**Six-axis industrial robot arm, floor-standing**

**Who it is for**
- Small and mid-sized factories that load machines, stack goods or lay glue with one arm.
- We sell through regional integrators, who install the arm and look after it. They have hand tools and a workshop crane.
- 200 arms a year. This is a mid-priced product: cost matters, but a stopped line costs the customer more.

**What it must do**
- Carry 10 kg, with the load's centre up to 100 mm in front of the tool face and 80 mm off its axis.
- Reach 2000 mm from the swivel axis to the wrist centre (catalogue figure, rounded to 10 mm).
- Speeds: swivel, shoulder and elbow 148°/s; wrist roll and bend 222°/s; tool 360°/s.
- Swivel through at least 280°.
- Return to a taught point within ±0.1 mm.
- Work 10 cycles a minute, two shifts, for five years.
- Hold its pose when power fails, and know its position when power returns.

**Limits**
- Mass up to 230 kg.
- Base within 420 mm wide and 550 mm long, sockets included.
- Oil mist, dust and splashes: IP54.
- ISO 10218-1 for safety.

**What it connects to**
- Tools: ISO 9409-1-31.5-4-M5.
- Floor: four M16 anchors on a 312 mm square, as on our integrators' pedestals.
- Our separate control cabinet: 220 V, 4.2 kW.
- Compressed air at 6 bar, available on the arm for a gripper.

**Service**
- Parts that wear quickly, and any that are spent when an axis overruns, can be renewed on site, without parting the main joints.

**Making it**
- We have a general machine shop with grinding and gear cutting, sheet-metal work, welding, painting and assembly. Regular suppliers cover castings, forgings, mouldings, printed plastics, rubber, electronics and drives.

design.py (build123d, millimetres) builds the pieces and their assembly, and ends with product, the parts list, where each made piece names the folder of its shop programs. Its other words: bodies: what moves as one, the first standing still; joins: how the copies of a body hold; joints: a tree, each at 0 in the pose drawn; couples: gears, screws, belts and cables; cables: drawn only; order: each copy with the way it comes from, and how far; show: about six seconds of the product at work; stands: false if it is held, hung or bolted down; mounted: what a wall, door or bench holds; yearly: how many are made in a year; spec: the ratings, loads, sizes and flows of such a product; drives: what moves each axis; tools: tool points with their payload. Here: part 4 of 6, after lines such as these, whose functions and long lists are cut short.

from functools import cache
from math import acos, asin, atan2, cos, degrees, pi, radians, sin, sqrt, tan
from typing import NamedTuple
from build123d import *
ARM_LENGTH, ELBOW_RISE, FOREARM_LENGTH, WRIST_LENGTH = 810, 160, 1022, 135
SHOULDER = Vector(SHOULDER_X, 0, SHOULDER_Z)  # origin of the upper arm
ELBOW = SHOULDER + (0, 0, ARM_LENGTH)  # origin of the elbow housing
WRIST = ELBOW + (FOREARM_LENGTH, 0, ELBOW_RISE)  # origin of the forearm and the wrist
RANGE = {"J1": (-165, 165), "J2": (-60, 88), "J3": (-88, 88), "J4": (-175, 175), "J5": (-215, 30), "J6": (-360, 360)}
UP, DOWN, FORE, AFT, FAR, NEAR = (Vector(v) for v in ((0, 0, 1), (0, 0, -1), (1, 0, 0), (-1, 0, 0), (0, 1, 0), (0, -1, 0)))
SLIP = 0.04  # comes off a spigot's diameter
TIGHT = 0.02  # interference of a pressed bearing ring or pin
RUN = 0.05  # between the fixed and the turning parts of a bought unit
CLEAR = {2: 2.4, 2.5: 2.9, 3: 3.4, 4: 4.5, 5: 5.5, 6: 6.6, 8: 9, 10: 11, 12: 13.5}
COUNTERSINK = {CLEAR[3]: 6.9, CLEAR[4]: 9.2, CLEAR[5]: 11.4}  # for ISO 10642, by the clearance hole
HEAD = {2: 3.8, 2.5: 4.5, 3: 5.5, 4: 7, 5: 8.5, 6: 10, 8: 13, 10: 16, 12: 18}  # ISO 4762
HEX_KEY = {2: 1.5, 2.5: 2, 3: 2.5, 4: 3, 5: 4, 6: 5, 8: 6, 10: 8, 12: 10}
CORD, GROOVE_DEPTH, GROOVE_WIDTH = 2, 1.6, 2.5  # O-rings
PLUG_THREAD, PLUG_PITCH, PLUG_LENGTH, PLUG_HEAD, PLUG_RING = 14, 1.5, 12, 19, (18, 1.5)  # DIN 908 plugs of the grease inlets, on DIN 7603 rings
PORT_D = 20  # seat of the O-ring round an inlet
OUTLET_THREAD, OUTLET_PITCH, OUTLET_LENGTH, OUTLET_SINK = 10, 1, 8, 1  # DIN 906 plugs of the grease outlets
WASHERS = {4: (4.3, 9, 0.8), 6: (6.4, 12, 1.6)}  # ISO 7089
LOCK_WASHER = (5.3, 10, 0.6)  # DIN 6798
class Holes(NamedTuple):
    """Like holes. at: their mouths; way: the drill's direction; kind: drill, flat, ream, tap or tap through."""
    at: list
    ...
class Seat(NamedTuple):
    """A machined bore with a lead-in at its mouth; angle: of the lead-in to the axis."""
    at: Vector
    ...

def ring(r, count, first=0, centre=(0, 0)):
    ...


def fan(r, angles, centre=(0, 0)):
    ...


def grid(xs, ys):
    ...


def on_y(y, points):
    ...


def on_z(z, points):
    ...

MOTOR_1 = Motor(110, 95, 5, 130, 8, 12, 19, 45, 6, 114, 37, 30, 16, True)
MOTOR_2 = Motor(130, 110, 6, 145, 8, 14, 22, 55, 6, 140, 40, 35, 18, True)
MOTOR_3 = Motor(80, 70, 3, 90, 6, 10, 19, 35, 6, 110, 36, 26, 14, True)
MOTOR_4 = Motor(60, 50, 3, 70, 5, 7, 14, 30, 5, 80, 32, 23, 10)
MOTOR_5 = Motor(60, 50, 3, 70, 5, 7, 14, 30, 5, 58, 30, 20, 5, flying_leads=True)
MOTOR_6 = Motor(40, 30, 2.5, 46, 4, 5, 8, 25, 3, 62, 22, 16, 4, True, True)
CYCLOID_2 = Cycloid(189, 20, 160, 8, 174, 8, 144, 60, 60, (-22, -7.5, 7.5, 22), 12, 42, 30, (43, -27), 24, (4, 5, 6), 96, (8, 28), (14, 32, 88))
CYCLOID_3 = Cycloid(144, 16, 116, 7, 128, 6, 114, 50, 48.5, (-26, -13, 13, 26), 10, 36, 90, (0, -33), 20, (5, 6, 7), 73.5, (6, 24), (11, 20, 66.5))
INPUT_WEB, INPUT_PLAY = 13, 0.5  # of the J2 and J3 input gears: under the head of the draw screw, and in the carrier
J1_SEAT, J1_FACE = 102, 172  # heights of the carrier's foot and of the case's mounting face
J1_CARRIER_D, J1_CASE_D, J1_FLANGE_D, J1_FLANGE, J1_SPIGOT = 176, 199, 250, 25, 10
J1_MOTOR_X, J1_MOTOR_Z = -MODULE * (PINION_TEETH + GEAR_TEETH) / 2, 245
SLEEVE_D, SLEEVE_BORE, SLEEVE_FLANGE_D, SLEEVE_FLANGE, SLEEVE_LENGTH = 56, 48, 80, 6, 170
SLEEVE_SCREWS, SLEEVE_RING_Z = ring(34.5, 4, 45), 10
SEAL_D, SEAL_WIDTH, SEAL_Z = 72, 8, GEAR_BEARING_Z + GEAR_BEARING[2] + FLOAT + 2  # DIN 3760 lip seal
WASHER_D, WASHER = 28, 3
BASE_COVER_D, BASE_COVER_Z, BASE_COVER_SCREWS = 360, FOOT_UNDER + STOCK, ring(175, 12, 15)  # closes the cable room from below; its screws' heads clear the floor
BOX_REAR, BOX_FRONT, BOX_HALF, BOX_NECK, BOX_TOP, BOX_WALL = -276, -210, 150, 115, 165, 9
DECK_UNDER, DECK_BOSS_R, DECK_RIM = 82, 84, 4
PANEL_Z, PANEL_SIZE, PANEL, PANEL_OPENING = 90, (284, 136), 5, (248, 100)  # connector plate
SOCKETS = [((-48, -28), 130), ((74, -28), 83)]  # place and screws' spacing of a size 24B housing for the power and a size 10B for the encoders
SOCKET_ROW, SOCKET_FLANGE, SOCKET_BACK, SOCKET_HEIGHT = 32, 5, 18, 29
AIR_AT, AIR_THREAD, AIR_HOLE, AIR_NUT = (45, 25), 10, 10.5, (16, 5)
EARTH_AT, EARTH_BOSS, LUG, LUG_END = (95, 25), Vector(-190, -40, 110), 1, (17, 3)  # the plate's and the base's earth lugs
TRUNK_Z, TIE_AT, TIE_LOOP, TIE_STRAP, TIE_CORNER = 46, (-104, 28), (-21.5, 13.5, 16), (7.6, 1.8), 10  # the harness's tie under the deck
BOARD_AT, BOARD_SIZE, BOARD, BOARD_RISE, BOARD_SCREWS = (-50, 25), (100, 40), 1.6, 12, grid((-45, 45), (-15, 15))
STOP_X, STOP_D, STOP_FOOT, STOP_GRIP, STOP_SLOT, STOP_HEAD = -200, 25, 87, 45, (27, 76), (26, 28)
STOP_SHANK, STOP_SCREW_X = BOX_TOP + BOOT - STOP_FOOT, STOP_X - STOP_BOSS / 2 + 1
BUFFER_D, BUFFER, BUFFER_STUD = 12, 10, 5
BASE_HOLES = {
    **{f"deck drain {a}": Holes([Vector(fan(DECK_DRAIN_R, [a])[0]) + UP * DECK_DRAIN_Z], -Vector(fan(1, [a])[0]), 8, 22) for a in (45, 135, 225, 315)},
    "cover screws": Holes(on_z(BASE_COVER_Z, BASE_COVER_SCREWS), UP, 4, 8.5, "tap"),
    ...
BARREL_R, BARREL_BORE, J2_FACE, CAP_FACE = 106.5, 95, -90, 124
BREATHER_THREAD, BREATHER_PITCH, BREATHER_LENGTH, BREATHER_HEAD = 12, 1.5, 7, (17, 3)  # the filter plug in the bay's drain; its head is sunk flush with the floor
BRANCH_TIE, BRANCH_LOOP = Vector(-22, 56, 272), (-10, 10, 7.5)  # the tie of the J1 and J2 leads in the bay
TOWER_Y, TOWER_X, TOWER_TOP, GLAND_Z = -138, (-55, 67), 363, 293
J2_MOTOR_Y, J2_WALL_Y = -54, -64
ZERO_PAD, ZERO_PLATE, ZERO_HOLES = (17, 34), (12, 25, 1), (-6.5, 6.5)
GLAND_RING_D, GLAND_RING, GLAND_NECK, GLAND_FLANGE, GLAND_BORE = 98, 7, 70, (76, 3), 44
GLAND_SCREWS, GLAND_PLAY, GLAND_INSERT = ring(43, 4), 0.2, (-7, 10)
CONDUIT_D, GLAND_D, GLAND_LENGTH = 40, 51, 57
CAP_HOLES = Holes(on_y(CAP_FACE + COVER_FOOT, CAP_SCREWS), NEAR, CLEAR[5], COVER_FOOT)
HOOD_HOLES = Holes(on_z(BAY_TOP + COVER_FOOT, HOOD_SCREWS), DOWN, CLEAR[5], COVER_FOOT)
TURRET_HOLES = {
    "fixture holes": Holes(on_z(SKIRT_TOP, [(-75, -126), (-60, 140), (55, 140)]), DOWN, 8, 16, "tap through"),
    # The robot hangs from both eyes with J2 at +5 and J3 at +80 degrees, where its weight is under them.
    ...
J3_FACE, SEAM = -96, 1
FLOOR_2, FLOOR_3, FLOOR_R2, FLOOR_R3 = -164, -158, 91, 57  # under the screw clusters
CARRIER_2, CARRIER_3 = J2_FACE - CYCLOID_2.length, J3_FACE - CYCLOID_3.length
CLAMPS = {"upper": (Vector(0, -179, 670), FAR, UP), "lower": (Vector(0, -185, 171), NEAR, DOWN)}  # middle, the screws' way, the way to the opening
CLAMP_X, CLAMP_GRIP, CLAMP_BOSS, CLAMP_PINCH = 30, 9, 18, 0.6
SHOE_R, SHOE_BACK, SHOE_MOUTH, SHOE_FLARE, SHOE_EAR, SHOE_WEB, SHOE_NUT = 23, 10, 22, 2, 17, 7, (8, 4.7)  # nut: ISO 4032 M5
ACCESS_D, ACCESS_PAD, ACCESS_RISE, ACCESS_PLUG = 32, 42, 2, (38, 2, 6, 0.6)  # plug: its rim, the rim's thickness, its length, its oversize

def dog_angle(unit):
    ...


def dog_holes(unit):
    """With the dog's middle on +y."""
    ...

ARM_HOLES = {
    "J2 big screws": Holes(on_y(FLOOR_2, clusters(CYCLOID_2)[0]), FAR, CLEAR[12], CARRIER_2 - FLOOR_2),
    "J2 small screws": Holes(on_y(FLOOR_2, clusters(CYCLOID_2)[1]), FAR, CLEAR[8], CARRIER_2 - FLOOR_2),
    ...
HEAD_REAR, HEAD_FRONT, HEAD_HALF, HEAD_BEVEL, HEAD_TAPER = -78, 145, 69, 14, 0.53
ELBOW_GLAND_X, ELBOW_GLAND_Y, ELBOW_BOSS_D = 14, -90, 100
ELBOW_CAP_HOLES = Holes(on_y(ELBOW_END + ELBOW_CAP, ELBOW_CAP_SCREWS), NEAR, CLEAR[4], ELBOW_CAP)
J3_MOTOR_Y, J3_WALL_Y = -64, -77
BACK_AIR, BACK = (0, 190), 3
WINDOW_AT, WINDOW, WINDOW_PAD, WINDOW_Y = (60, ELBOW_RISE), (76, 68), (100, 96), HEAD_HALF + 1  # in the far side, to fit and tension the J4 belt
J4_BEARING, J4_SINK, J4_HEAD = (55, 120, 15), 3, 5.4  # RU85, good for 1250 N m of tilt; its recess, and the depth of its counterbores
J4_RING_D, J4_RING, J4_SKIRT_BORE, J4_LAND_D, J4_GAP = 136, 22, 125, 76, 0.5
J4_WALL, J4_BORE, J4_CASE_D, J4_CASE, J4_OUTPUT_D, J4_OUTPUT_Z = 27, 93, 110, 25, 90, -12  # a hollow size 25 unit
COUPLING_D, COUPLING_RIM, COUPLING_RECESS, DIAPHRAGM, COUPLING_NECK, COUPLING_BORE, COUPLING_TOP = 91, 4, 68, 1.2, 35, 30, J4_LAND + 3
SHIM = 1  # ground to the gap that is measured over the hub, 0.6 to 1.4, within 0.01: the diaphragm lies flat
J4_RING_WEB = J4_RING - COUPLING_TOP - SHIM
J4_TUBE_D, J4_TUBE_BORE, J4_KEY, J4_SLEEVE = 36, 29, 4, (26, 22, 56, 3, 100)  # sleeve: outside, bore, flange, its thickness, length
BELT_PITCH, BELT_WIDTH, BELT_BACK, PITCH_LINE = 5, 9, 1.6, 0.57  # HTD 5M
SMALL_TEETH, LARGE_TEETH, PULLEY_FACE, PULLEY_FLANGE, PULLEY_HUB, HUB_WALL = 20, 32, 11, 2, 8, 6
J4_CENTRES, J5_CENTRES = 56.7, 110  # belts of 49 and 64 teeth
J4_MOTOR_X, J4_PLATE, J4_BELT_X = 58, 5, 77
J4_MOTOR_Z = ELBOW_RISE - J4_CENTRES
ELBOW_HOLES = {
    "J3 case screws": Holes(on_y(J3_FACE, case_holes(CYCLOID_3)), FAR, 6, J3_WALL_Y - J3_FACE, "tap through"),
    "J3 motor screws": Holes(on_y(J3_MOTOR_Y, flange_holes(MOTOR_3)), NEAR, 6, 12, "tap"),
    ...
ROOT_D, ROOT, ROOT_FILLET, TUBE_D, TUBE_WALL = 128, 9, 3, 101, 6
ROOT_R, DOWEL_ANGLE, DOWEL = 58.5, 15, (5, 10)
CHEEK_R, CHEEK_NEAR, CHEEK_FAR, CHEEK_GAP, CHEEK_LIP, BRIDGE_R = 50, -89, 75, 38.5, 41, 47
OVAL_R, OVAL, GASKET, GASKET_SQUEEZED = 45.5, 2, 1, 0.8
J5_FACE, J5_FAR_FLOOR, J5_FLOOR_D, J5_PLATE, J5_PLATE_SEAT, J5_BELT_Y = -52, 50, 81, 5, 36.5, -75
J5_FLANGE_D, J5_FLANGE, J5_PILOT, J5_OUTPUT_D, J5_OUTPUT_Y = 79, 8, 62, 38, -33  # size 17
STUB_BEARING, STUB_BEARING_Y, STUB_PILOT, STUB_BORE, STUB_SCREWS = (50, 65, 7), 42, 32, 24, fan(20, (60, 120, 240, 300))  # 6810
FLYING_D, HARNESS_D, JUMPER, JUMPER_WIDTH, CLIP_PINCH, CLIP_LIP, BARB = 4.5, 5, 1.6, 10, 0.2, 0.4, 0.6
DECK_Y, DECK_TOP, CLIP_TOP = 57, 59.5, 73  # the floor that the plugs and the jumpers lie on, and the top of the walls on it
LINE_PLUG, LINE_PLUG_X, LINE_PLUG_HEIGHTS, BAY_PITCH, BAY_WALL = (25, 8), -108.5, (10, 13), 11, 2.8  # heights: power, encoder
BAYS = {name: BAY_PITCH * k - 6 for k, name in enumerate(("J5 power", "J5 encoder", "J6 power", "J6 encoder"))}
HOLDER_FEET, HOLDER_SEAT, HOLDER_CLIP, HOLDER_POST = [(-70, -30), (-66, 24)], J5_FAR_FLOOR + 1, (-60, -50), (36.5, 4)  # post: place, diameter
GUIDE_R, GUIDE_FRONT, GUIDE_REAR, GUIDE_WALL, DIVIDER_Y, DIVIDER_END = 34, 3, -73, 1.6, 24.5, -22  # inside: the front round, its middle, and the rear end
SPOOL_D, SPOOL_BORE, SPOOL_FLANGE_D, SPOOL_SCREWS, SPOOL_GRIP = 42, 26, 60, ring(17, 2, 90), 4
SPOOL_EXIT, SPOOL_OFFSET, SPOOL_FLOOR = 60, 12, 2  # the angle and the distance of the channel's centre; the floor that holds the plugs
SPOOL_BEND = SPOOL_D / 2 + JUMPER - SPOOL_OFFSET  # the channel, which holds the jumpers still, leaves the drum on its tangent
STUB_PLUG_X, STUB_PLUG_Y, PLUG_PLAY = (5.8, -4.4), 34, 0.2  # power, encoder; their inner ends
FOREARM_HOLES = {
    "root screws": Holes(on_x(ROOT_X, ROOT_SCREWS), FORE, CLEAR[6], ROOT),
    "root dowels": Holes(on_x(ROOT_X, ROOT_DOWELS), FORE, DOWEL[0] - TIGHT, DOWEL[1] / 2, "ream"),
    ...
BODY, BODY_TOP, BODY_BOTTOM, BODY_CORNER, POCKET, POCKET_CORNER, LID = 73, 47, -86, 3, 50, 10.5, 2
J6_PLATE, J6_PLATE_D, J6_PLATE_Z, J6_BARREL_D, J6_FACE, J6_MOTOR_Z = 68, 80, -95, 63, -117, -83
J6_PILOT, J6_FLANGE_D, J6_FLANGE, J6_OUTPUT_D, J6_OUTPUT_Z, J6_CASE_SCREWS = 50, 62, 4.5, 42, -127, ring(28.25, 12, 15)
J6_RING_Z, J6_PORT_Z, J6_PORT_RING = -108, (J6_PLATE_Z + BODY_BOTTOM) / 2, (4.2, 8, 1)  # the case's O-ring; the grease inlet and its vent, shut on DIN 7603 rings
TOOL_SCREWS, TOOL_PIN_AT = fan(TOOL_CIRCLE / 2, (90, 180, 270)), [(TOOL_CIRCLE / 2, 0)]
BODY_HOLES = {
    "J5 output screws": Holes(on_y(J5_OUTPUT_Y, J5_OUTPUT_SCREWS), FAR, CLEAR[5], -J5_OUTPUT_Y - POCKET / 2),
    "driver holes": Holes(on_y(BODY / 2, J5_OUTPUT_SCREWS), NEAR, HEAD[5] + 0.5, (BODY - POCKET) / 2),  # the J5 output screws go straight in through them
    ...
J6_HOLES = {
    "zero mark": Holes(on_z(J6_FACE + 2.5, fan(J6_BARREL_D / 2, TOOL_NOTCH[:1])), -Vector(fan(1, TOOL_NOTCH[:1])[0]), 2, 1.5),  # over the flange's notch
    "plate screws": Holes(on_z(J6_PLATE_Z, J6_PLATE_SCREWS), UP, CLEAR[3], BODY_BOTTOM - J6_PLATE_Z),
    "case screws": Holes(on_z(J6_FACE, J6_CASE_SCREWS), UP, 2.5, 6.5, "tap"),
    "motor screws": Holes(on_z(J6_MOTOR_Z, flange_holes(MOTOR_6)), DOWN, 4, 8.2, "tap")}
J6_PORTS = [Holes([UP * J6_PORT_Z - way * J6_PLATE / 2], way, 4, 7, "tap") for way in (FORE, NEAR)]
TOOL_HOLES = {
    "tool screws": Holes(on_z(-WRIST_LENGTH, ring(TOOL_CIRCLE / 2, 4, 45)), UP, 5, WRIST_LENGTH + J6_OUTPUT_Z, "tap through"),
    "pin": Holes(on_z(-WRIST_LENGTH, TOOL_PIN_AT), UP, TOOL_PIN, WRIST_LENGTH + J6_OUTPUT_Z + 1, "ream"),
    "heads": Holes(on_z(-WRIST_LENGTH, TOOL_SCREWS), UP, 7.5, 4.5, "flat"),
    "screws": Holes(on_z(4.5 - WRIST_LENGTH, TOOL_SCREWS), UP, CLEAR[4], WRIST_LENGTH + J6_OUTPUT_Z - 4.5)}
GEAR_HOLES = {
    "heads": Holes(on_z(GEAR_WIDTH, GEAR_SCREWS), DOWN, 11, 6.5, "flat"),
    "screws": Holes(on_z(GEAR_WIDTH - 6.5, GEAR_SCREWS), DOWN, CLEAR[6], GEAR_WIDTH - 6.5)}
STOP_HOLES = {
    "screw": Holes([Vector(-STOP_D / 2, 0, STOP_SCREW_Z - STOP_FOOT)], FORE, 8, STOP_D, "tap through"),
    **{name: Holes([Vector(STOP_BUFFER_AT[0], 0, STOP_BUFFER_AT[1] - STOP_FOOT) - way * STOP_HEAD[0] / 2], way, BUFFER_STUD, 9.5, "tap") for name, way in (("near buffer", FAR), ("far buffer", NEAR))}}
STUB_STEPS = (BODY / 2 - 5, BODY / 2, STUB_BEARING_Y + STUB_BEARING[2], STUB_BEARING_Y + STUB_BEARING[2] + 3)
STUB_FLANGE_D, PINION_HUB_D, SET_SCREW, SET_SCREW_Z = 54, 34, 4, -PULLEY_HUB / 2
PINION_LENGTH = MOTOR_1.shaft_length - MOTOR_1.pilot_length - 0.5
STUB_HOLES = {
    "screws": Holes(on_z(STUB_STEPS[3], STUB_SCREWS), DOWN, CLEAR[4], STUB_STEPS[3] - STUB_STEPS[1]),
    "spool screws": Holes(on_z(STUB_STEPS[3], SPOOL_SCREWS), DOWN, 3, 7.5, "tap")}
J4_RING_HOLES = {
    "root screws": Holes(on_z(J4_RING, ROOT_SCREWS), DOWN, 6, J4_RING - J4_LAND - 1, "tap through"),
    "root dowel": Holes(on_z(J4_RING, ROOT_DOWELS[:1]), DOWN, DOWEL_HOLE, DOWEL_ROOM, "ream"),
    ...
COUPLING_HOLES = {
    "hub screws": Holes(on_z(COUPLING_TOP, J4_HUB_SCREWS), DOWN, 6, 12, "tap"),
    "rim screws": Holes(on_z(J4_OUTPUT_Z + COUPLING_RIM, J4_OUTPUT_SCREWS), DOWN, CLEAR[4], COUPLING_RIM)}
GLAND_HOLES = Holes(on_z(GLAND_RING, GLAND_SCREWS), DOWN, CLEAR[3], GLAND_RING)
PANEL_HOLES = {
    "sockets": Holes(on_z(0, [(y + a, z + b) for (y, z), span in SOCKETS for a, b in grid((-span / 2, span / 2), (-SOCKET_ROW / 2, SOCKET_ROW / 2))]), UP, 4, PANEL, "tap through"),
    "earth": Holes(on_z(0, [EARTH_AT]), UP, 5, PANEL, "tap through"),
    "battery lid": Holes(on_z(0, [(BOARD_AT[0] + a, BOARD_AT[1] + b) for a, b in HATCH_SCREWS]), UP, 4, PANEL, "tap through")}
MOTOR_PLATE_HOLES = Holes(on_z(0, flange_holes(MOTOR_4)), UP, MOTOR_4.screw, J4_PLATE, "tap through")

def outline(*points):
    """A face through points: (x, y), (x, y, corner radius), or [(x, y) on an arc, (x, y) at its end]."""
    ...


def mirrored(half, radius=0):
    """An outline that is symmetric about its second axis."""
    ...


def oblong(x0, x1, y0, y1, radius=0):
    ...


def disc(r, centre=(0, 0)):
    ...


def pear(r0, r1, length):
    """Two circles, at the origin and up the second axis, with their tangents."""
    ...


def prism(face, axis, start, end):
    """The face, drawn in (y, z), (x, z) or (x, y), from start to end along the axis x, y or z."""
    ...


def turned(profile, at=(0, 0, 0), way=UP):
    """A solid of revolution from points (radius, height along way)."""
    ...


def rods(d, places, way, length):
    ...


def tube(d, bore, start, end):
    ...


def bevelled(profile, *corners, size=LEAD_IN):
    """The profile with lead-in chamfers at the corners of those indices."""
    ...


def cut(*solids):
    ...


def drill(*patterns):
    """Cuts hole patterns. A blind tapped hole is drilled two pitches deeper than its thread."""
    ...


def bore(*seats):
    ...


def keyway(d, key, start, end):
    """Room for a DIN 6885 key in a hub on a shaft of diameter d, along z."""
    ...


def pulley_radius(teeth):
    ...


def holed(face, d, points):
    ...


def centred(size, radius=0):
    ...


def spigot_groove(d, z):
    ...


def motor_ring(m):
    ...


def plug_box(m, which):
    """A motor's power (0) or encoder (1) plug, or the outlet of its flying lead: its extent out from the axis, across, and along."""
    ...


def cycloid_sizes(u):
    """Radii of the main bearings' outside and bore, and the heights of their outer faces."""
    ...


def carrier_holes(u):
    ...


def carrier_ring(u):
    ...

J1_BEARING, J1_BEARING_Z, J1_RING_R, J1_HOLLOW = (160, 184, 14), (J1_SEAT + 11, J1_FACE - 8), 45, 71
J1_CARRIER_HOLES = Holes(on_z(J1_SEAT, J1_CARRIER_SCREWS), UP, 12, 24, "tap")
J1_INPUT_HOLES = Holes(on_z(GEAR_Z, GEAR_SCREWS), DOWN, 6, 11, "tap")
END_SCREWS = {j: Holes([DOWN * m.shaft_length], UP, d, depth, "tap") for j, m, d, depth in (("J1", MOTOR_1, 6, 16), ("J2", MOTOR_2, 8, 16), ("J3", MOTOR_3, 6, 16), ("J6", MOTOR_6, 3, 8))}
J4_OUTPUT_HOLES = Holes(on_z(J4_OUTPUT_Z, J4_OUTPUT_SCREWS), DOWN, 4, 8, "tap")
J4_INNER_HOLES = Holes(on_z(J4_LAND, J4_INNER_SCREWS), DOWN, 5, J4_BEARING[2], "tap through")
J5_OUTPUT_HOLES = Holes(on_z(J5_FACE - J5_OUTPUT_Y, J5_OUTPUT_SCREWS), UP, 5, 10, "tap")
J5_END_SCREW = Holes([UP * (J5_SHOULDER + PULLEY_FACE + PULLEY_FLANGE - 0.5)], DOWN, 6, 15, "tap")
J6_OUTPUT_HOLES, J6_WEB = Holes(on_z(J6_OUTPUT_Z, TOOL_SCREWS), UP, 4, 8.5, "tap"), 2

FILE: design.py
def make_j6_reducer_case():
    pilot, low = (J6_PILOT - SLIP) / 2, J6_FACE - J6_FLANGE
    with BuildPart() as part:
        add(turned(bevelled([(19, -96), (pilot, -96), (pilot, J6_FACE), (J6_FLANGE_D / 2, J6_FACE), (J6_FLANGE_D / 2, low), (21.2, low), (21.2, -119), (24, -119), (24, -113), (19, -113)], 1)))
        cut(spigot_groove(J6_PILOT, J6_RING_Z))
        drill(Holes(on_z(J6_FACE, J6_CASE_SCREWS), DOWN, CLEAR[2.5], J6_FLANGE))
    return part.part


def make_j6_reducer_output():
    r = (J6_OUTPUT_D - SLIP) / 2
    with BuildPart() as part:
        add(turned(bevelled([(0, J6_OUTPUT_Z), (r, J6_OUTPUT_Z), (r, -119 + RUN), (21.5 - RUN, -119 + RUN), (21.5 - RUN, -113 - RUN), (19 - RUN, -113 - RUN), (19 - RUN, -100), (18, -100), (18, -114), (0, -114)], 1)))
        drill(J6_OUTPUT_HOLES, Holes(on_z(J6_OUTPUT_Z, TOOL_PIN_AT), UP, DOWEL[0] - TIGHT, DOWEL[1] - 3))
    return part.part


def make_j6_wave_generator():
    """An end screw draws it onto the motor's shaft."""
    end = J6_MOTOR_Z - MOTOR_6.shaft_length
    with BuildPart() as part:
        add([tube(15, CLEAR[3], end - J6_WEB, -92), tube(36 - 2 * RUN, CLEAR[3], end - J6_WEB, -100)])
        bore(Seat(UP * -92, DOWN, MOTOR_6.shaft, -92 - end))
        cut(keyway(MOTOR_6.shaft, MOTOR_6.key, end, -92))
    return part.part


@cache
def bearing_ring(sizes, outer):
    # the balls are drawn as a ridge on the inner ring
    d, outside, width = sizes
    wall, low, high = (outside - d) * 0.3, width / 4, width * 3 / 4
    if outer:
        return tube(outside, outside - wall, 0, width).fuse(tube(outside, d + wall + 2 * RUN, 0.3, width - 0.3)).cut(tube(outside - wall, d, low - RUN, high + RUN))
    return tube(d + wall, d, 0, width).fuse(tube(outside - wall - 2 * RUN, d, low, high))


def belt(small, large, centres):
    # An HTD 5M belt from the first pulley's axis up +y to the second's; its teeth are left off
    r0, r1 = pulley_radius(small), pulley_radius(large)
    with BuildPart() as part:
        extrude(pear(r0 + BELT_BACK, r1 + BELT_BACK, centres).cut(pear(r0, r1, centres)), BELT_WIDTH / 2, both=True)
    return part.part


def make_lip_seal():
    r, lip = SEAL_D / 2 + 0.15, SLEEVE_D / 2 - 0.3
    return turned([(r, 0), (r, SEAL_WIDTH), (lip + 1.5, SEAL_WIDTH), (lip + 1.5, 4.5), (lip, 2.5), (lip + 1.5, 0.8), (lip + 3, 2.5), (lip + 3, 6), (r - 1.8, 6), (r - 1.8, 0)])


def make_conduit_gland():
    (flange_d, flange), hole, neck, r = GLAND_FLANGE, CONDUIT_D / 2 + 0.5, GLAND_NECK / 2, GLAND_D / 2
    return turned([(hole, 0), (flange_d / 2, 0), (flange_d / 2, flange), (neck, flange), (neck, 11, 2), (r - 1, 12), (r - 1, 17), (r, 17), (r, GLAND_LENGTH - 14), (r + 0.7, GLAND_LENGTH - 14),
                   (r + 0.7, GLAND_LENGTH, 1.5), (hole, GLAND_LENGTH)])


def socket(span):
    """A bulkhead housing of the B series with its insert; span: between its screws. z = 0 on the plate, the mouth toward -z."""
    half, latches = SOCKET_ROW / 2, grid((-span * 0.29, span * 0.29), [9 - SOCKET_HEIGHT])
    with BuildPart() as part:
        add([prism(centred((span + 10, 43), 4), "z", -SOCKET_FLANGE, 0), prism(centred((span - 10, 43), 5), "z", -SOCKET_HEIGHT, -SOCKET_FLANGE), prism(centred((span - 26, 33), 2), "z", 0, SOCKET_BACK)])
        cut(prism(centred((span - 17, 36), 3), "z", -SOCKET_HEIGHT, -16))
        add(rods(7, on_y(-25, latches), FAR, 4) + rods(7, on_y(21, latches), FAR, 4))
        drill(Holes(on_z(0, grid((-span / 2, span / 2), (-half, half))), DOWN, CLEAR[4], SOCKET_FLANGE))
    return part.part


@cache
def line_plug(height):
    # A latched plug and its socket, lying on edge; the pair is drawn as one
    with BuildPart() as part:
        Box(*LINE_PLUG, height, align=(Align.CENTER, Align.CENTER, Align.MIN))
        with Locations((0, 0, height)):
            Box(8, 3, 2)
    return part.part


@cache
def panel_plug(height):
    # The same pair, standing in the spool's floor between its collar and two barbs; z as in the spool
    (length, width), under, half = LINE_PLUG, STUB_STEPS[3], height / 2
    with BuildPart() as part:
        add([prism(centred((width, height)), "z", STUB_PLUG_Y, STUB_PLUG_Y + length), prism(centred((width - 2, height + 3)), "z", under + SPOOL_FLOOR, under + SPOOL_FLOOR + 1.5)])
        add(prism(mirrored([(half, under - 4), (half + PLUG_PLAY + BARB, under - 0.6), (half + PLUG_PLAY + BARB, under - 0.1)]), "x", -2, 2))
    return part.part


def hex_socket(across, top, depth):
    return prism(outline(*ring(across / sqrt(3), 6)), "z", top - depth, top)


@cache
def make_air_union():
    with BuildPart() as part:
        add([hex_socket(14, 7, 7), tube(11, 0, 7, 18), tube(AIR_THREAD, 0, -12, 0)])
        cut(tube(4, 0, -12, 18))
    return part.part


@cache
def hex_nut(d, across, height):
    return hex_socket(across, height, height).cut(tube(d, 0, 0, height))


@cache
def make_earth_lug():
    with BuildPart() as part:
        extrude(holed(pear(5, 2.5, 12), 5.3, [(0, 0)]), LUG, dir=UP)
        add(rods(5, [(0, *LUG_END)], NEAR, 8))
    return part.part


def cable_tie(loop, corner, eye):
    """Drawn tight round its cables, with z = 0 on their middle; eye: how far aside it is screwed."""
    (near, far, half), (width, strap) = loop, TIE_STRAP
    with BuildPart() as part:
        add(prism(oblong(near - strap, far + strap, -half - strap, half + strap, corner + strap).cut(oblong(near, far, -half, half, corner)), "x", -width / 2, width / 2))
        add(prism(holed(pear(6, 3, far - corner - eye).translate((0, eye)), 5.3, [(0, eye)]), "z", half, half + strap))
    return part.part


@cache
def make_buffer():
    return turned([(0, -8), (BUFFER_STUD / 2, -8), (BUFFER_STUD / 2, 0), (BUFFER_D / 2, 0), (BUFFER_D / 2, BUFFER, 1), (0, BUFFER)])


@cache
def make_access_plug():
    rim_d, rim, length, over = ACCESS_PLUG
    r = (ACCESS_D + over) / 2
    return turned(bevelled([(0, 0), (r - 3, 0), (r - 3, -length), (r, -length), (r, 0), (rim_d / 2, 0), (rim_d / 2, rim, 1), (0, rim)], 3, size=1))


@cache
def make_grease_plug():
    r = PLUG_THREAD / 2
    return turned(bevelled([(0, -PLUG_LENGTH), (r, -PLUG_LENGTH), (r, 0), (PLUG_HEAD / 2, 0), (PLUG_HEAD / 2, 3), (0, 3)], 1, 4)).cut(hex_socket(6, 3, 7))


@cache
def make_breather_plug():
    # the ways through its filter are left off
    r, length, (head_d, head) = BREATHER_THREAD / 2, BREATHER_LENGTH, BREATHER_HEAD
    return turned(bevelled([(0, -length), (r, -length), (r, 0), (head_d / 2, 0), (head_d / 2, head), (0, head)], 1, 4)).cut(hex_socket(6, head, 4))


@cache
def taper_plug(d, length):
    # its taper of 1:16 is left off
    return turned(bevelled([(0, -length), (d / 2, -length), (d / 2, 0), (0, 0)], 1)).cut(hex_socket(d / 2, 0, length / 2))


# ================================================================ standard parts
@cache
def cap_screw(d, length):
    head = HEAD[d] / 2
    shank = bevelled([(0, -length), (d / 2, -length), (d / 2, 0)], 1, size=min(0.12 * d, 0.6))
    return turned(shank + bevelled([(head, 0), (head, d), (0, d)], 1, size=0.1 * d)).cut(hex_socket(HEX_KEY[d], d, 0.55 * d))


@cache
def button_screw(d, length):
    head, height = 0.95 * d, 0.55 * d
    shank = bevelled([(0, -length), (d / 2, -length), (d / 2, 0)], 1, size=0.12 * d)
    return turned(shank + [(head, 0), (head, 0.15 * height), [(0.72 * head, 0.72 * height), (0.4 * head, height)], (0, height)]).cut(hex_socket(0.65 * d, height, 0.6 * height))


@cache
def countersunk_screw(d, length):
    return turned([(0, -length), (d / 2, -length), (d / 2, -0.62 * d), (1.12 * d, 0), (0, 0)]).cut(hex_socket(0.65 * d, 0, 0.4 * d))


@cache
def set_screw(length):
    return turned(bevelled([(0, -length), (SET_SCREW / 2, -length), (SET_SCREW / 2, 0), (0, 0)], 1)).cut(hex_socket(2, 0, 2))


@cache
def dowel(d, length):
    return turned(bevelled([(0, 0), (d / 2, 0), (d / 2, length), (0, length)], 1, 2))


@cache
def washer(bore, d, thickness):
    return tube(d, bore, 0, thickness)


@cache
def make_standoff():
    return turned([(1.5, 0), (2.1, 0), (2.1, BOARD_RISE), (1.5, BOARD_RISE)])


@cache
def o_ring(inside):
    """As it lies in its groove."""
    return Solid.make_torus((inside + CORD) / 2, CORD / 2)


# ================================================================ places
def frame(at, z=UP, x=FORE):
    return Plane(at, x_dir=x, z_dir=z).location


def facing(where, holes, rise=0):
    """Places over the holes' mouths, with +z out of the holes."""
    return [where * Plane(p - holes.way * rise, z_dir=-holes.way).location for p in holes.at]


FLOOR, AT_ARM, AT_ELBOW, AT_WRIST = Location(), Pos(SHOULDER), Pos(ELBOW), Pos(WRIST)
J4_AXIS = ELBOW + UP * ELBOW_RISE
MOTOR_AT = {
    "J1": frame((J1_MOTOR_X, 0, J1_MOTOR_Z)),
    "J2": frame(SHOULDER + FAR * J2_MOTOR_Y, FAR, AFT),
    "J3": frame(ELBOW + FAR * J3_MOTOR_Y, FAR, UP),
    "J4": frame(ELBOW + (J4_MOTOR_X, 0, J4_MOTOR_Z), AFT, UP),
    "J5": frame(WRIST + (-J5_CENTRES, J5_FACE, 0), FAR),
    "J6": frame(WRIST + UP * J6_MOTOR_Z)}
MOTORS = dict(zip(RANGE, (MOTOR_1, MOTOR_2, MOTOR_3, MOTOR_4, MOTOR_5, MOTOR_6)))
AT_J2, AT_J3 = frame(SHOULDER + FAR * J2_FACE, NEAR), frame(ELBOW + FAR * J3_FACE, NEAR)
AT_J4, AT_J5 = frame(J4_AXIS + FORE * HEAD_FRONT, FORE, FAR), frame(WRIST + FAR * J5_FACE, NEAR)
AT_PINION = MOTOR_AT["J1"] * Pos(0, 0, -MOTOR_1.pilot_length - 1 - PINION_LENGTH)
AT_J4_PLATE, AT_J5_PLATE = frame(MOTOR_AT["J4"].position, FORE, FAR), frame(MOTOR_AT["J5"].position, NEAR)
PULLEY_BACK = PULLEY_FLANGE + BELT_WIDTH / 2 + 0.5  # from the belt's middle to a pulley's back
SMALL_PULLEYS = [frame(ELBOW + (J4_BELT_X - PULLEY_BACK, 0, J4_MOTOR_Z), FORE, UP), frame(WRIST + (-J5_CENTRES, J5_BELT_Y + PULLEY_BACK, 0), NEAR)]
AT_INPUT_PULLEY = frame(WRIST + FAR * (J5_BELT_Y - PULLEY_BACK), FAR)
AT_LARGE_PULLEY = frame(J4_AXIS + FORE * (J4_BELT_X + PULLEY_BACK), AFT, FAR)
AT_STUB, AT_STUB_BEARING = frame(WRIST, FAR), frame(WRIST + FAR * STUB_BEARING_Y, FAR)
AT_STOP = Pos(STOP_X, 0, STOP_FOOT)
SHOES = [frame(SHOULDER + middle, opening) * Rot(0, 0, turn) for middle, _, opening in CLAMPS.values() for turn in (0, 180)]  # of each clamp: on the bosses, and with the nuts
SHOE_NUTS = [shoe * frame((x, -SHOE_WEB, 0), NEAR, UP) for shoe in SHOES[1::2] for x in (-CLAMP_X, CLAMP_X)]
AT_PANEL = frame((BOX_REAR - GASKET_SQUEEZED - PANEL, 0, PANEL_Z), FORE, FAR)
AT_BACK = frame(ELBOW + FORE * (HEAD_REAR - GASKET_SQUEEZED - BACK), FORE, FAR)
AT_HATCH, AT_WINDOW = AT_PANEL * Pos(*BOARD_AT, -GASKET_SQUEEZED - PANEL), frame(ELBOW + on_y(WINDOW_Y, [WINDOW_AT])[0], FAR)
AT_BOARD, AT_TIE = AT_HATCH * Pos(0, 0, BOARD_RISE), Pos(TIE_AT[0], 0, TRUNK_Z)
AT_BRANCH_TIE = frame((0, BRANCH_TIE.Y, BRANCH_TIE.Z + TIE_STRAP[1] + BRANCH_LOOP[2]), DOWN, NEAR)
BUSHES = [frame(UP * (DECK_UNDER - SLEEVE_FLANGE), DOWN), frame(UP * (DECK_UNDER + SLEEVE_LENGTH))]
LINE_PLUGS = [AT_STUB * Pos(LINE_PLUG_X, y, DECK_TOP) for y in BAYS.values()]
EARTHS = [AT_PANEL * Pos(*EARTH_AT, PANEL) * Rot(0, 0, 90), frame(EARTH_BOSS, AFT, DOWN)]
UNIONS = [(AT_PANEL * Pos(AIR_AT), PANEL), (AT_BACK * Pos(BACK_AIR), BACK)]  # place, wall
INLETS = facing(FLOOR, TURRET_HOLES["grease plug"]) + facing(AT_ARM, ARM_HOLES["grease plugs"])
OUTLETS = [p for where, holes in ((FLOOR, TURRET_HOLES["J1 outlet"]), (FLOOR, TURRET_HOLES["J2 outlet"]), (AT_ELBOW, ELBOW_HOLES["J3 outlet"])) for p in facing(where, holes, -OUTLET_SINK)]
AT_DRAIN, = facing(FLOOR, BASE_HOLES["grease drain"], -OUTLET_SINK)
AT_BREATHER, = facing(FLOOR, TURRET_HOLES["drain"])
AT_BASE_COVER = frame(UP * BASE_COVER_Z, DOWN)
AT_DOG_2, AT_DOG_3 = (at * Pos(0, 0, u.flange) * Rot(0, 0, dog_angle(u) - 90) for u, at in ((CYCLOID_2, AT_J2), (CYCLOID_3, AT_J3)))
DOGS = [(AT_DOG_2, dog_holes(CYCLOID_2)), (AT_DOG_3, dog_holes(CYCLOID_3))]
GLANDS = [frame((0, TOWER_Y, GLAND_Z), NEAR), frame(J4_AXIS + (ELBOW_GLAND_X, ELBOW_GLAND_Y, 0), NEAR)]
CHEEKS = [frame(WRIST + FAR * CHEEK_NEAR, NEAR), frame(WRIST + FAR * CHEEK_FAR, FAR)]
ZEROS = [(FLOOR, TURRET_HOLES["zero plate"]), (AT_ARM, ARM_HOLES["J2 zero plate"]), (AT_ARM, ARM_HOLES["J3 zero plate"]), (AT_ELBOW, ELBOW_HOLES["zero plate"])]
RING_SINK = GROOVE_DEPTH - CORD / 2  # of an O-ring's middle under its face
STRETCHED = {"J1 case O-ring": 190, "J1 sleeve O-ring": 51, "J2 case O-ring": 152, "J3 case O-ring": 110, "J6 case O-ring": 45}  # free bores: 3 to 4 % under their grooves' roots
O_RINGS = {  # bore, place
    "J1 case O-ring": (J1_CASE_D - 2 * GROOVE_DEPTH, Pos(0, 0, J1_FACE + J1_SPIGOT / 2)),
    "J1 carrier O-ring": (2 * J1_RING_R - CORD, Pos(0, 0, J1_SEAT + RING_SINK)),
    "J1 sleeve O-ring": (SLEEVE_D - 2 * GROOVE_DEPTH, Pos(0, 0, DECK_UNDER + SLEEVE_RING_Z)),
    "J6 case O-ring": (J6_PILOT - 2 * GROOVE_DEPTH, AT_WRIST * Pos(0, 0, J6_RING_Z)),
    **{f"{j} port O-ring": (PORT_D - 2 * CORD, at) for j, at in zip(("J1", "J2", "J3"), facing(FLOOR, BASE_HOLES["port ring"], -RING_SINK) + facing(AT_ARM, ARM_HOLES["port rings"], -RING_SINK))},
    **{f"{j} case O-ring": (u.body_d - 2 * GROOVE_DEPTH, at * Pos(0, 0, -u.spigot / 2)) for j, u, at in (("J2", CYCLOID_2, AT_J2), ("J3", CYCLOID_3, AT_J3))},
    **{f"{j} carrier O-ring": (2 * carrier_ring(u) - CORD, at * Pos(0, 0, u.length - RING_SINK)) for j, u, at in (("J2", CYCLOID_2, AT_J2), ("J3", CYCLOID_3, AT_J3))},
    **{f"{j} motor O-ring": (2 * motor_ring(m) - CORD, MOTOR_AT[j] * Pos(0, 0, RING_SINK)) for j, m in MOTORS.items() if m.sealed}}


class Screws(NamedTuple):
    standard: str
    d: float
    length: float
    places: list


def screws(standard, length, grip, *patterns):
    """Screws for tapped holes, given as (place, holes); grip: what lies between head and hole."""
    return Screws(standard, patterns[0][1].d, length, [p for where, holes in patterns for p in facing(where, holes, grip)])


def sunk_screws(length, through, gasket, *patterns):
    """Countersunk screws; through: the holes that take their heads."""
    return screws(SUNK, length, gasket + through.depth - (COUNTERSINK[through.d] - 2.24 * patterns[0][1].d) / 2, *patterns)


def motor_screws(joint, length, where, holes):
    return screws(CAP, length, MOTORS[joint].flange, (where, holes))


def case_screws(length, unit, where, holes, on_dog):
    """The three screws of a reducer's case that hold its stop dog too, or the other nine."""
    chosen = [p for k, p in enumerate(holes.at) if (k in unit.dog_screws) == on_dog]
    return screws(CAP, length, unit.flange + unit.dog * on_dog, (where, holes._replace(at=chosen)))


# The cap screws of the reducers and motors are of class 12.9. All screws but those of the covers and the earth lugs are set with thread locker.
CAP, BUTTON, SUNK, SET = "ISO4762", "ISO7380", "ISO10642", "ISO4026"
SCREWS = {
    "J1 carrier screw": screws(CAP, 40, J1_SEAT - DECK_UNDER, (FLOOR, J1_CARRIER_HOLES)),
    "J1 sleeve screw": screws(CAP, 12, SLEEVE_FLANGE, (FLOOR, BASE_HOLES["sleeve screws"])),
    "Stop screw": screws(CAP, 35, STOP_X - STOP_D / 2 - STOP_SCREW_X, (AT_STOP, STOP_HOLES["screw"])),
    "Connector plate screw": screws(BUTTON, 16, PANEL + GASKET_SQUEEZED, (FLOOR, BASE_HOLES["plate screws"])),
    "Socket screw": screws(CAP, 10, SOCKET_FLANGE, (AT_PANEL, PANEL_HOLES["sockets"])),
    "Battery lid screw": screws(BUTTON, 12, PANEL + GASKET_SQUEEZED, (AT_PANEL, PANEL_HOLES["battery lid"])),
    "Plate earth screw": Screws(CAP, 5, 6, [EARTHS[0] * Pos(0, 0, LOCK_WASHER[2] + LUG)]),
    "Base earth screw": Screws(CAP, 5, 10, [EARTHS[1] * Pos(0, 0, LOCK_WASHER[2] + LUG)]),
    "Tie screw": screws(CAP, 10, TIE_STRAP[1], (FLOOR, BASE_HOLES["tie screw"]), (FLOOR, TURRET_HOLES["tie screw"])),
    "Board screw": Screws(BUTTON, 3, 6, [AT_BOARD * Pos(*p, BOARD) for p in BOARD_SCREWS]),
    "J1 case screw": screws(CAP, 45, J1_FLANGE, (FLOOR, TURRET_HOLES["J1 case screws"])),
    "Gear screw": screws(CAP, 20, GEAR_HOLES["screws"].depth, (FLOOR, J1_INPUT_HOLES)),
    "Pinion screw": screws(CAP, 16, WASHER + 0.5, (MOTOR_AT["J1"], END_SCREWS["J1"])),
    "J2 draw screw": screws(CAP, 25, INPUT_WEB, (MOTOR_AT["J2"], END_SCREWS["J2"])),
    "J3 draw screw": screws(CAP, 25, INPUT_WEB, (MOTOR_AT["J3"], END_SCREWS["J3"])),

    "J6 draw screw": screws(CAP, 8, J6_WEB, (MOTOR_AT["J6"], END_SCREWS["J6"])),
    "Input pulley screw": screws(BUTTON, 16, WASHER + 0.5, (AT_J5, J5_END_SCREW)),
    "J1 motor screw": motor_screws("J1", 25, FLOOR, TURRET_HOLES["J1 motor screws"]),
    "J2 case screw": case_screws(35, CYCLOID_2, FLOOR, TURRET_HOLES["J2 case screws"], False),
    "J2 dog screw": case_screws(60, CYCLOID_2, FLOOR, TURRET_HOLES["J2 case screws"], True),
    "J2 motor screw": motor_screws("J2", 25, FLOOR, TURRET_HOLES["J2 motor screws"]),
    "Shoulder cap screw": sunk_screws(16, CAP_HOLES, GASKET_SQUEEZED, (FLOOR, TURRET_HOLES["cap screws"])),
    "Hood screw": sunk_screws(16, HOOD_HOLES, GASKET_SQUEEZED, (FLOOR, TURRET_HOLES["hood screws"])),
    "Gland screw": sunk_screws(12, GLAND_HOLES, 0, (FLOOR, TURRET_HOLES["gland screws"]), (AT_ELBOW, ELBOW_HOLES["gland screws"])),
    "Zero plate screw": screws(CAP, 5, ZERO_PLATE[2], *ZEROS),
    "J2 big screw": screws(CAP, 30, CARRIER_2 - FLOOR_2, (AT_J2, carrier_holes(CYCLOID_2)[0])),
    "J2 small screw": screws(CAP, 25, CARRIER_2 - FLOOR_2, (AT_J2, carrier_holes(CYCLOID_2)[1])),
    "J3 big screw": screws(CAP, 25, CARRIER_3 - FLOOR_3, (AT_J3, carrier_holes(CYCLOID_3)[0])),
    "J3 small screw": screws(CAP, 20, CARRIER_3 - FLOOR_3, (AT_J3, carrier_holes(CYCLOID_3)[1])),
    "Clamp screw": Screws(CAP, 5, 40, [p for name in CLAMPS for p in facing(AT_ARM, ARM_HOLES[f"{name} clamp screws"])]),
    "J3 case screw": case_screws(30, CYCLOID_3, AT_ELBOW, ELBOW_HOLES["J3 case screws"], False),
    "J3 dog screw": case_screws(50, CYCLOID_3, AT_ELBOW, ELBOW_HOLES["J3 case screws"], True),
    "J3 motor screw": motor_screws("J3", 20, AT_ELBOW, ELBOW_HOLES["J3 motor screws"]),
    "Elbow cap screw": sunk_screws(25, ELBOW_CAP_HOLES, GASKET_SQUEEZED, (AT_ELBOW, ELBOW_HOLES["cap screws"])),
    "Elbow cover screw": screws(BUTTON, 10, BACK + GASKET_SQUEEZED, (AT_ELBOW, ELBOW_HOLES["cover screws"])),
    "J4 motor screw": motor_screws("J4", 12, AT_J4_PLATE, MOTOR_PLATE_HOLES),
    "J4 plate screw": screws(CAP, 16, J4_PLATE + WASHERS[6][2], (AT_ELBOW, ELBOW_HOLES["plate screws"])),
    "Belt cover screw": screws(BUTTON, 10, BACK + GASKET_SQUEEZED, (AT_ELBOW, ELBOW_HOLES["window screws"])),
    "Base cover screw": screws(BUTTON, 10, BACK + GASKET_SQUEEZED, (FLOOR, BASE_HOLES["cover screws"])),
    "J4 case screw": screws(CAP, 35, J4_CASE, (AT_ELBOW, ELBOW_HOLES["J4 case screws"])),
    "J4 bearing screw": screws(CAP, 20, J4_BEARING[2] - J4_HEAD, (AT_ELBOW, ELBOW_HOLES["J4 bearing screws"])),
    "J4 ring screw": screws(CAP, 20, J4_RING_HOLES["bearing screws"].depth, (AT_J4, J4_INNER_HOLES)),
    "J4 hub screw": screws(CAP, 16, J4_RING_WEB + SHIM, (AT_J4, COUPLING_HOLES["hub screws"])),
    "J4 coupling screw": screws(CAP, 10, COUPLING_RIM, (AT_J4, J4_OUTPUT_HOLES)),
    "J4 sleeve screw": screws(CAP, 8, J4_SLEEVE[3], (AT_J4, J4_RING_HOLES["sleeve screws"])),
    "Root screw": screws(CAP, 16, ROOT, (AT_J4, J4_RING_HOLES["root screws"])),
    "Set screw": Screws(SET, SET_SCREW, HUB_WALL, [at * frame((0, d / 2 + HUB_WALL, SET_SCREW_Z), FAR) for at, d in zip([*SMALL_PULLEYS, AT_LARGE_PULLEY], (MOTOR_4.shaft, MOTOR_5.shaft, J4_TUBE_D))]),
    "J5 motor screw": motor_screws("J5", 12, AT_J5_PLATE, MOTOR_PLATE_HOLES),
    "J5 plate screw": screws(CAP, 12, J5_PLATE + WASHERS[4][2], (AT_WRIST, FOREARM_HOLES["plate screws"])),
    "J5 case screw": screws(CAP, 16, J5_FLANGE, (AT_WRIST, FOREARM_HOLES["J5 case screws"])),
    "J5 output screw": screws(CAP, 16, BODY_HOLES["J5 output screws"].depth, (AT_J5, J5_OUTPUT_HOLES)),
    "Stub screw": screws(CAP, 25, STUB_HOLES["screws"].depth, (AT_WRIST, BODY_HOLES["stub screws"])),
    "Spool screw": screws(CAP, 10, SPOOL_GRIP, (AT_STUB, STUB_HOLES["spool screws"])),
    "Plug holder screw": screws(CAP, 16, DECK_TOP - HOLDER_SEAT, (AT_WRIST, FOREARM_HOLES["holder screws"])),
    "Oval cover screw": screws(BUTTON, 10, OVAL + GASKET_SQUEEZED, (AT_WRIST, FOREARM_HOLES["near cover"]), (AT_WRIST, FOREARM_HOLES["far cover"])),
    "Lid screw": screws(BUTTON, 10, LID + GASKET_SQUEEZED, (AT_WRIST, BODY_HOLES["lid screws"])),
    "J6 housing screw": screws(CAP, 16, J6_HOLES["plate screws"].depth, (AT_WRIST, BODY_HOLES["J6 housing screws"])),
    "J6 motor screw": motor_screws("J6", 12, AT_WRIST, J6_HOLES["motor screws"]),
    "J6 port screw": screws(BUTTON, 6, J6_PORT_RING[2], *[(AT_WRIST, port) for port in J6_PORTS]),
    "J6 case screw": screws(CAP, 10, J6_FLANGE, (AT_WRIST, J6_HOLES["case screws"])),
    "Tool flange screw": screws(CAP, 10, TOOL_HOLES["screws"].depth, (AT_WRIST, J6_OUTPUT_HOLES))}


def screw_set(name):
    s = SCREWS[name]
    shape = set_screw(s.length) if s.standard == SET else {CAP: cap_screw, BUTTON: button_screw, SUNK: countersunk_screw}[s.standard](s.d, s.length)
    return [(place, shape) for place in s.places]


def washers_under(name):
    s = SCREWS[name]
    return [(place * Pos(0, 0, -WASHERS[s.d][2]), washer(*WASHERS[s.d])) for place in s.places]


def seal(name):
    inside, place = O_RINGS[name]
    return place * o_ring(inside)


def main_bearings(where, unit):
    _, _, low, high = cycloid_sizes(unit)
    return [where * Pos(0, 0, z) for z in (low, high - 10)]


def slug_places(k):
    where, holes = DOGS[k]
    return facing(where, holes["first slug"]) + facing(where, holes["second slug"])


def dog_pins(k, unit):
    where, holes = DOGS[k]
    return [p * dowel(*unit.dog_dowel) for p in facing(where, holes["dowels"], -unit.dog - unit.dog_dowel[1] / 2)]


def zero_places():
    return [where * frame(sum(holes.at, Vector()) / 2, FORE, FAR) for where, holes in ZEROS]


# ================================================================ harness
def heading(*way):
    return Vector(*way).normalized()


SLEEVE_TOP, SLEEVE_BEND, TRUNK_Y = DECK_UNDER + SLEEVE_LENGTH, 36, -4
DECK_LOOP, HOOD_LOOP, HOOD_LOOP_Z = 42, 54, 400  # radii of the slack under the deck and under the hood
LANES = {  # diameter, and the place across and up in the elbow's gland
    "J3 power": (7, -3.8, -9.2), "J4 power": (6, -9.2, -3.8), "J5 power": (5, 9.2, -3.8), "J6 power": (5, 0, 0),
    "J3 encoder": (5, 3.8, -9.2), "J4 encoder": (5, -9.2, 3.8), "J5 encoder": (5, 9.2, 3.8), "J6 encoder": (5, 3.8, 9.2), "air": (6, -3.8, 9.2)}
CONDUIT = [
    ("turret", GLANDS[0].position + NEAR * GLAND_LENGTH, NEAR),
    ("turret", Vector(25, -268, 312), heading(0.6, -0.65, 0.47)),
    ("upper arm", Vector(100, -287, 378), heading(0.68, 0.15, 0.72)),
    ("upper arm", Vector(150, -260, 445), heading(0.35, 0.45, 0.82)),
    ("upper arm", Vector(155, -203, 538), heading(0.03, 0.45, 0.89)),
    ("upper arm", SHOULDER + CLAMPS["lower"][0] + DOWN * 4, UP),
    ("upper arm", SHOULDER + CLAMPS["lower"][0] + UP * SHOE_BACK, UP),
    ("upper arm", Vector(155, -197, 865), UP),
    ("upper arm", Vector(155, -190, 1010), heading(0, 0.12, 1)),
    ("upper arm", SHOULDER + CLAMPS["upper"][0] + DOWN * SHOE_BACK, UP),
    ("upper arm", SHOULDER + CLAMPS["upper"][0] + UP * 4, UP),
    ("upper arm", Vector(156, -193, 1180), heading(0.02, -0.36, 0.93)),
    ("elbow", Vector(163, -233, 1320), heading(0.06, -0.05, 1)),
    ("elbow", Vector(168, -202, 1381), heading(0.03, 0.8, 0.6)),
    ("elbow", GLANDS[1].position + NEAR * GLAND_LENGTH, heading(0, 1, 0.2))]
UNDER_DECK = [("base", Vector(x, y, TRUNK_Z), heading(*way)) for x, y, *way in (
    (-110, 0, 1, 0), (-98, 0, 1, 0), (-42, -42, 0.3, -0.95), (14, TRUNK_Y - 2 * DECK_LOOP, 1, 0), (SLEEVE_BEND, TRUNK_Y - 2 * DECK_LOOP, 1, 0),
    (SLEEVE_BEND + DECK_LOOP, TRUNK_Y - DECK_LOOP, 0, 1), (SLEEVE_BEND, TRUNK_Y, -1, 0))] + [("base", Vector(0, TRUNK_Y, TRUNK_Z + SLEEVE_BEND), UP)]
TRUNK = UNDER_DECK + [("turret", Vector(0, TRUNK_Y, SLEEVE_TOP), UP), ("turret", Vector(0, TRUNK_Y + SLEEVE_TOP - GLAND_Z, GLAND_Z), NEAR), *CONDUIT, ("elbow", GLANDS[1].position + NEAR * 20, FAR),
                      ("elbow", GLANDS[1].position + FAR * 28, FAR)]


def beside(line, offset):
    """A way beside a middle line, at that offset from its last point."""
    last, points = line[-1][2], []
    for body, at, way in line[::-1]:
        if (way - last).length > 1e-6:
            offset = offset.rotate(Axis((0, 0, 0), last.cross(way)), last.get_angle(way))
        points.append((body, at + offset, way))
        last = way
    return points[::-1]


def lane(name):
    """A cable's way in the trunk."""
    _, across, up = LANES[name]
    return beside(TRUNK, Vector(across, 0, up))


@cache
def make_gland_insert():
    # A rubber grommet in the housing's hole: it grips each cable, and its rim seals the flange. The slits to its holes are left off
    r, collar, rim, (low, high) = CONDUIT_D / 2 + 0.6, GLAND_BORE / 2 + 0.5, GLAND_FLANGE[0] / 2, GLAND_INSERT
    with BuildPart() as part:
        add(turned(bevelled([(0, low), (collar, low), (collar, 0), (rim, 0), (rim, GASKET), (r, GASKET), (r, high), (0, high)], 1, size=1.5)))
        cut(*[prism(disc(d / 2, at), "z", low, high) for d, *at in LANES.values()])
    return part.part


def insert_places():
    """At the turret the insert is turned with the harness."""
    mouth, (_, across, up) = TRUNK.index(CONDUIT[0]), LANES["air"]
    offset = lane("air")[mouth][1] - CONDUIT[0][1]
    return [GLANDS[0] * Rot(0, 0, degrees(atan2(offset.Z, offset.X) - atan2(up, across))), GLANDS[1]]


def branch(x, y, across, up):
    """A J1 or J2 lead: beside the trunk in the sleeve, at x and y; then up in a free loop under the hood, and down through the tie in the bay."""
    tie, down = AT_BRANCH_TIE.position, BRANCH_TIE.Y + SLEEVE_BEND - 1
    loop = in_frame("turret", Vector(), ((2, 11, 305), UP), ((4, down - 2 * HOOD_LOOP, HOOD_LOOP_Z), UP), ((-1, down - HOOD_LOOP, HOOD_LOOP_Z + HOOD_LOOP), (-0.1, 1, 0)),
                    ((-8, down, HOOD_LOOP_Z), DOWN), ((-6, down, tie.Z + SLEEVE_BEND), DOWN), (tie, NEAR))
    return beside(TRUNK[:len(UNDER_DECK) + 1], Vector(x, y, 0)) + beside(loop, Vector(across, 0, up))


def in_frame(body, origin, *points):
    return [(body, origin + p, heading(way)) for p, way in points]


def into_plug(j, which, way, shift=(0, 0, 0)):
    """A cable's end on the face of a motor's plug or outlet that it meets going that way."""
    m, body = MOTORS[j], ("turret", "turret", "elbow", "elbow", "forearm", "wrist")[int(j[1]) - 1]
    (_, out), across, along = plug_box(m, which)
    box = (MOTOR_AT[j] * prism(oblong(m.frame / 2, out, *across), "z", *along)).bounding_box()
    return [(body, box.center() - way * abs(box.size.dot(way)) / 2 + shift, way)]


def to_forearm(name, y, z):
    """From the elbow's gland through the J4 sleeve; y and z: the place in the sleeve."""
    mouth = HEAD_FRONT + J4_RING - J4_SLEEVE[4]
    return lane(name) + in_frame("elbow", J4_AXIS, ((mouth - 4, y, z), FORE)) + in_frame("forearm", J4_AXIS, ((HEAD_FRONT + J4_RING + 40, y, z), FORE))


def to_j3(name, which):
    """Down past the J4 motor, and along the top of the J3 motor."""
    x = ELBOW_GLAND_X + LANES[name][1]
    return lane(name) + in_frame("elbow", ELBOW, ((x, -37, 124), DOWN), ((x, -37, 76), DOWN), ((x - 4, -8, 47), (-0.15, 1, 0))) + into_plug("J3", which, FAR)


def plug_end(j, which, way):
    """Where a lead meets its plug in the far cheek, going that way."""
    return WRIST + (LINE_PLUG_X - way.X * LINE_PLUG[0] / 2, DECK_TOP + LINE_PLUG_HEIGHTS[which] / 2, -BAYS[f"{j} {('power', 'encoder')[which]}"])


def to_cheek(j, which):
    """Along the tube, and out behind the J5 motor to the plug."""
    end, bend = plug_end(j, which, FORE), 16
    _, y, z = end - WRIST
    x = LINE_PLUG_X - LINE_PLUG[0] / 2 - 5.5 - bend
    return in_frame("forearm", WRIST, ((-300, 8, z * 0.6), FORE), ((x - bend, 17, z), FORE), ((x, 17 + bend, z), FAR), ((x, y - bend, z), FAR), ((x + bend, y, z), FORE)) + [("forearm", end, FORE)]


def j5_lead(which):
    end, outlet = plug_end("J5", which, AFT), into_plug("J5", which, NEAR)
    rise = Vector(outlet[0][1].X, end.Y - (outlet[0][1].X - end.X), outlet[0][1].Z)
    return [("forearm", end, FORE), *([("forearm", rise, NEAR)] if not which else []), *outlet]


def round_about(body, origin, centre, r, y, *angles):
    """Points on an arc in the plane y, going from +x toward +z."""
    return in_frame(body, origin, *((on_y(y, fan(r, [a], centre))[0], on_y(0, fan(1, [a + 90]))[0]) for a in angles))


def jumper(which):
    """From the plug in the cheek through the clip, round the guide, onto the spool, and through its channel to the plug in the stub; the encoder's is the outer one."""
    y, aside, bend = DECK_TOP + JUMPER_WIDTH / 2, (which - 0.5) * JUMPER, 5.5
    r, drum, centre = GUIDE_R - JUMPER + aside, SPOOL_D / 2 + JUMPER + aside, fan(SPOOL_OFFSET, [-SPOOL_EXIT])[0]
    rear = (GUIDE_REAR + 6.5 + (r + drum) / 2 + JUMPER - aside, (r - drum) / 2)
    points = [("forearm", plug_end("J6", which, AFT), FORE)] + in_frame("forearm", WRIST, *(((x, y, -r), FORE) for x in HOLDER_CLIP))
    points += round_about("forearm", WRIST, (GUIDE_FRONT, 0), r, y, *range(-90, 91, 45)) + round_about("forearm", WRIST, rear, (r + drum) / 2, y, *range(90, 271, 45))
    points += round_about("wrist", WRIST, (0, 0), drum, y, -90) + round_about("wrist", WRIST, centre, SPOOL_BEND + aside, y, *range(-SPOOL_EXIT, (61, 101)[which], 40))
    end = WRIST + (STUB_PLUG_X[which], STUB_PLUG_Y + LINE_PLUG[0], 0)
    return points + (in_frame("wrist", end, ((bend, y - end.Y, 0.5), AFT)) if which else []) + [("wrist", end, NEAR)]


def j6_lead(which):
    """From the plug in the stub, up beside the J6 motor and over it to its outlet."""
    x, bend, level, outlet = STUB_PLUG_X[which], 14, (24, 17)[which], into_plug("J6", which, DOWN, (-0.5, 0, 0))
    rise, side = outlet[0][1] - WRIST, Vector(x, STUB_PLUG_Y - bend, 0)
    span = Vector(rise.X, rise.Y, 0) - side
    return in_frame("wrist", WRIST, ((x, STUB_PLUG_Y, 0), NEAR), (side + UP * bend, UP), (side + UP * level, UP), (side + span / 2 + UP * (level + span.length / 2), span),
                    (side + span + UP * level, DOWN)) + outlet


def service_loop(start, side, shift, z):
    """The slack that lets the connector plate be drawn back 100 mm: across the box, round, and back to the trunk; side: the way that it goes first."""
    first, second, turn = (-222 if side > 0 else -207) + shift, -152 - shift, side * 55
    return [("base", Vector(first, start.Y + side * min(first - start.X, 42), z), FAR * side), ("base", Vector(first, turn, z), FAR * side),
            ("base", Vector((first + second) / 2, turn + side * (second - first) / 2, z), FORE), ("base", Vector(second, turn, z), NEAR * side)]


def from_socket(which, j):
    """The power cables loop to the far side in two layers, and the encoder cables over them to the near side."""
    ((x, y), span), side = SOCKETS[which], (1, -1)[which]
    layer, place = divmod((("J5", "J1", "J6", "J3", "J2", "J4"), ("J2", "J1", "J6", "J5", "J4", "J3"))[which].index(j), 3)
    start = on_panel(x - side * (place - 1) * span / 4, y - 10 + 14 * layer, SOCKET_BACK)
    return [("base", start, FORE)] + service_loop(start, side, (place - 1) * (9, 6)[which], ((38, 49), (58, 64))[which][layer])


def on_panel(x, y, z):
    return (AT_PANEL * Pos(x, y, z)).position


def into_lug(k):
    lug = Plane(EARTHS[k] * Pos(0, LUG_END[0] - 0.2, LOCK_WASHER[2] + LUG_END[1]))
    return [("base", lug.origin, -lug.y_dir)]


DIAMETER = {"J1 power": 9, "J2 power": 10, "J1 encoder": 5, "J2 encoder": 5, **{name: d for name, (d, _, _) in LANES.items()}}
POWER = {  # four cores for the motor and two for its brake
    "J1": branch(-5, 16.5, -5, 2.5) + in_frame("turret", Vector(), ((-11, 24, 316), (-0.25, 0, 1)), ((-21, 27, 347), (-0.2, 0.1, 1))) + into_plug("J1", 0, NEAR),
    "J2": branch(5, 16.5, 5, 2.5) + in_frame("turret", Vector(), ((39, 22, 286), FORE), ((77, 50, 305), (0.2, 0.85, 0.5))) + into_plug("J2", 0, UP),
    "J3": to_j3("J3 power", 0),
    "J4": lane("J4 power") + in_frame("elbow", ELBOW, ((5, -32, 150), (0, 1, -0.25))) + into_plug("J4", 0, AFT),
    "J5": to_forearm("J5 power", -3, 3) + to_cheek("J5", 0),
    "J6": to_forearm("J6 power", -3, -3) + to_cheek("J6", 0)}
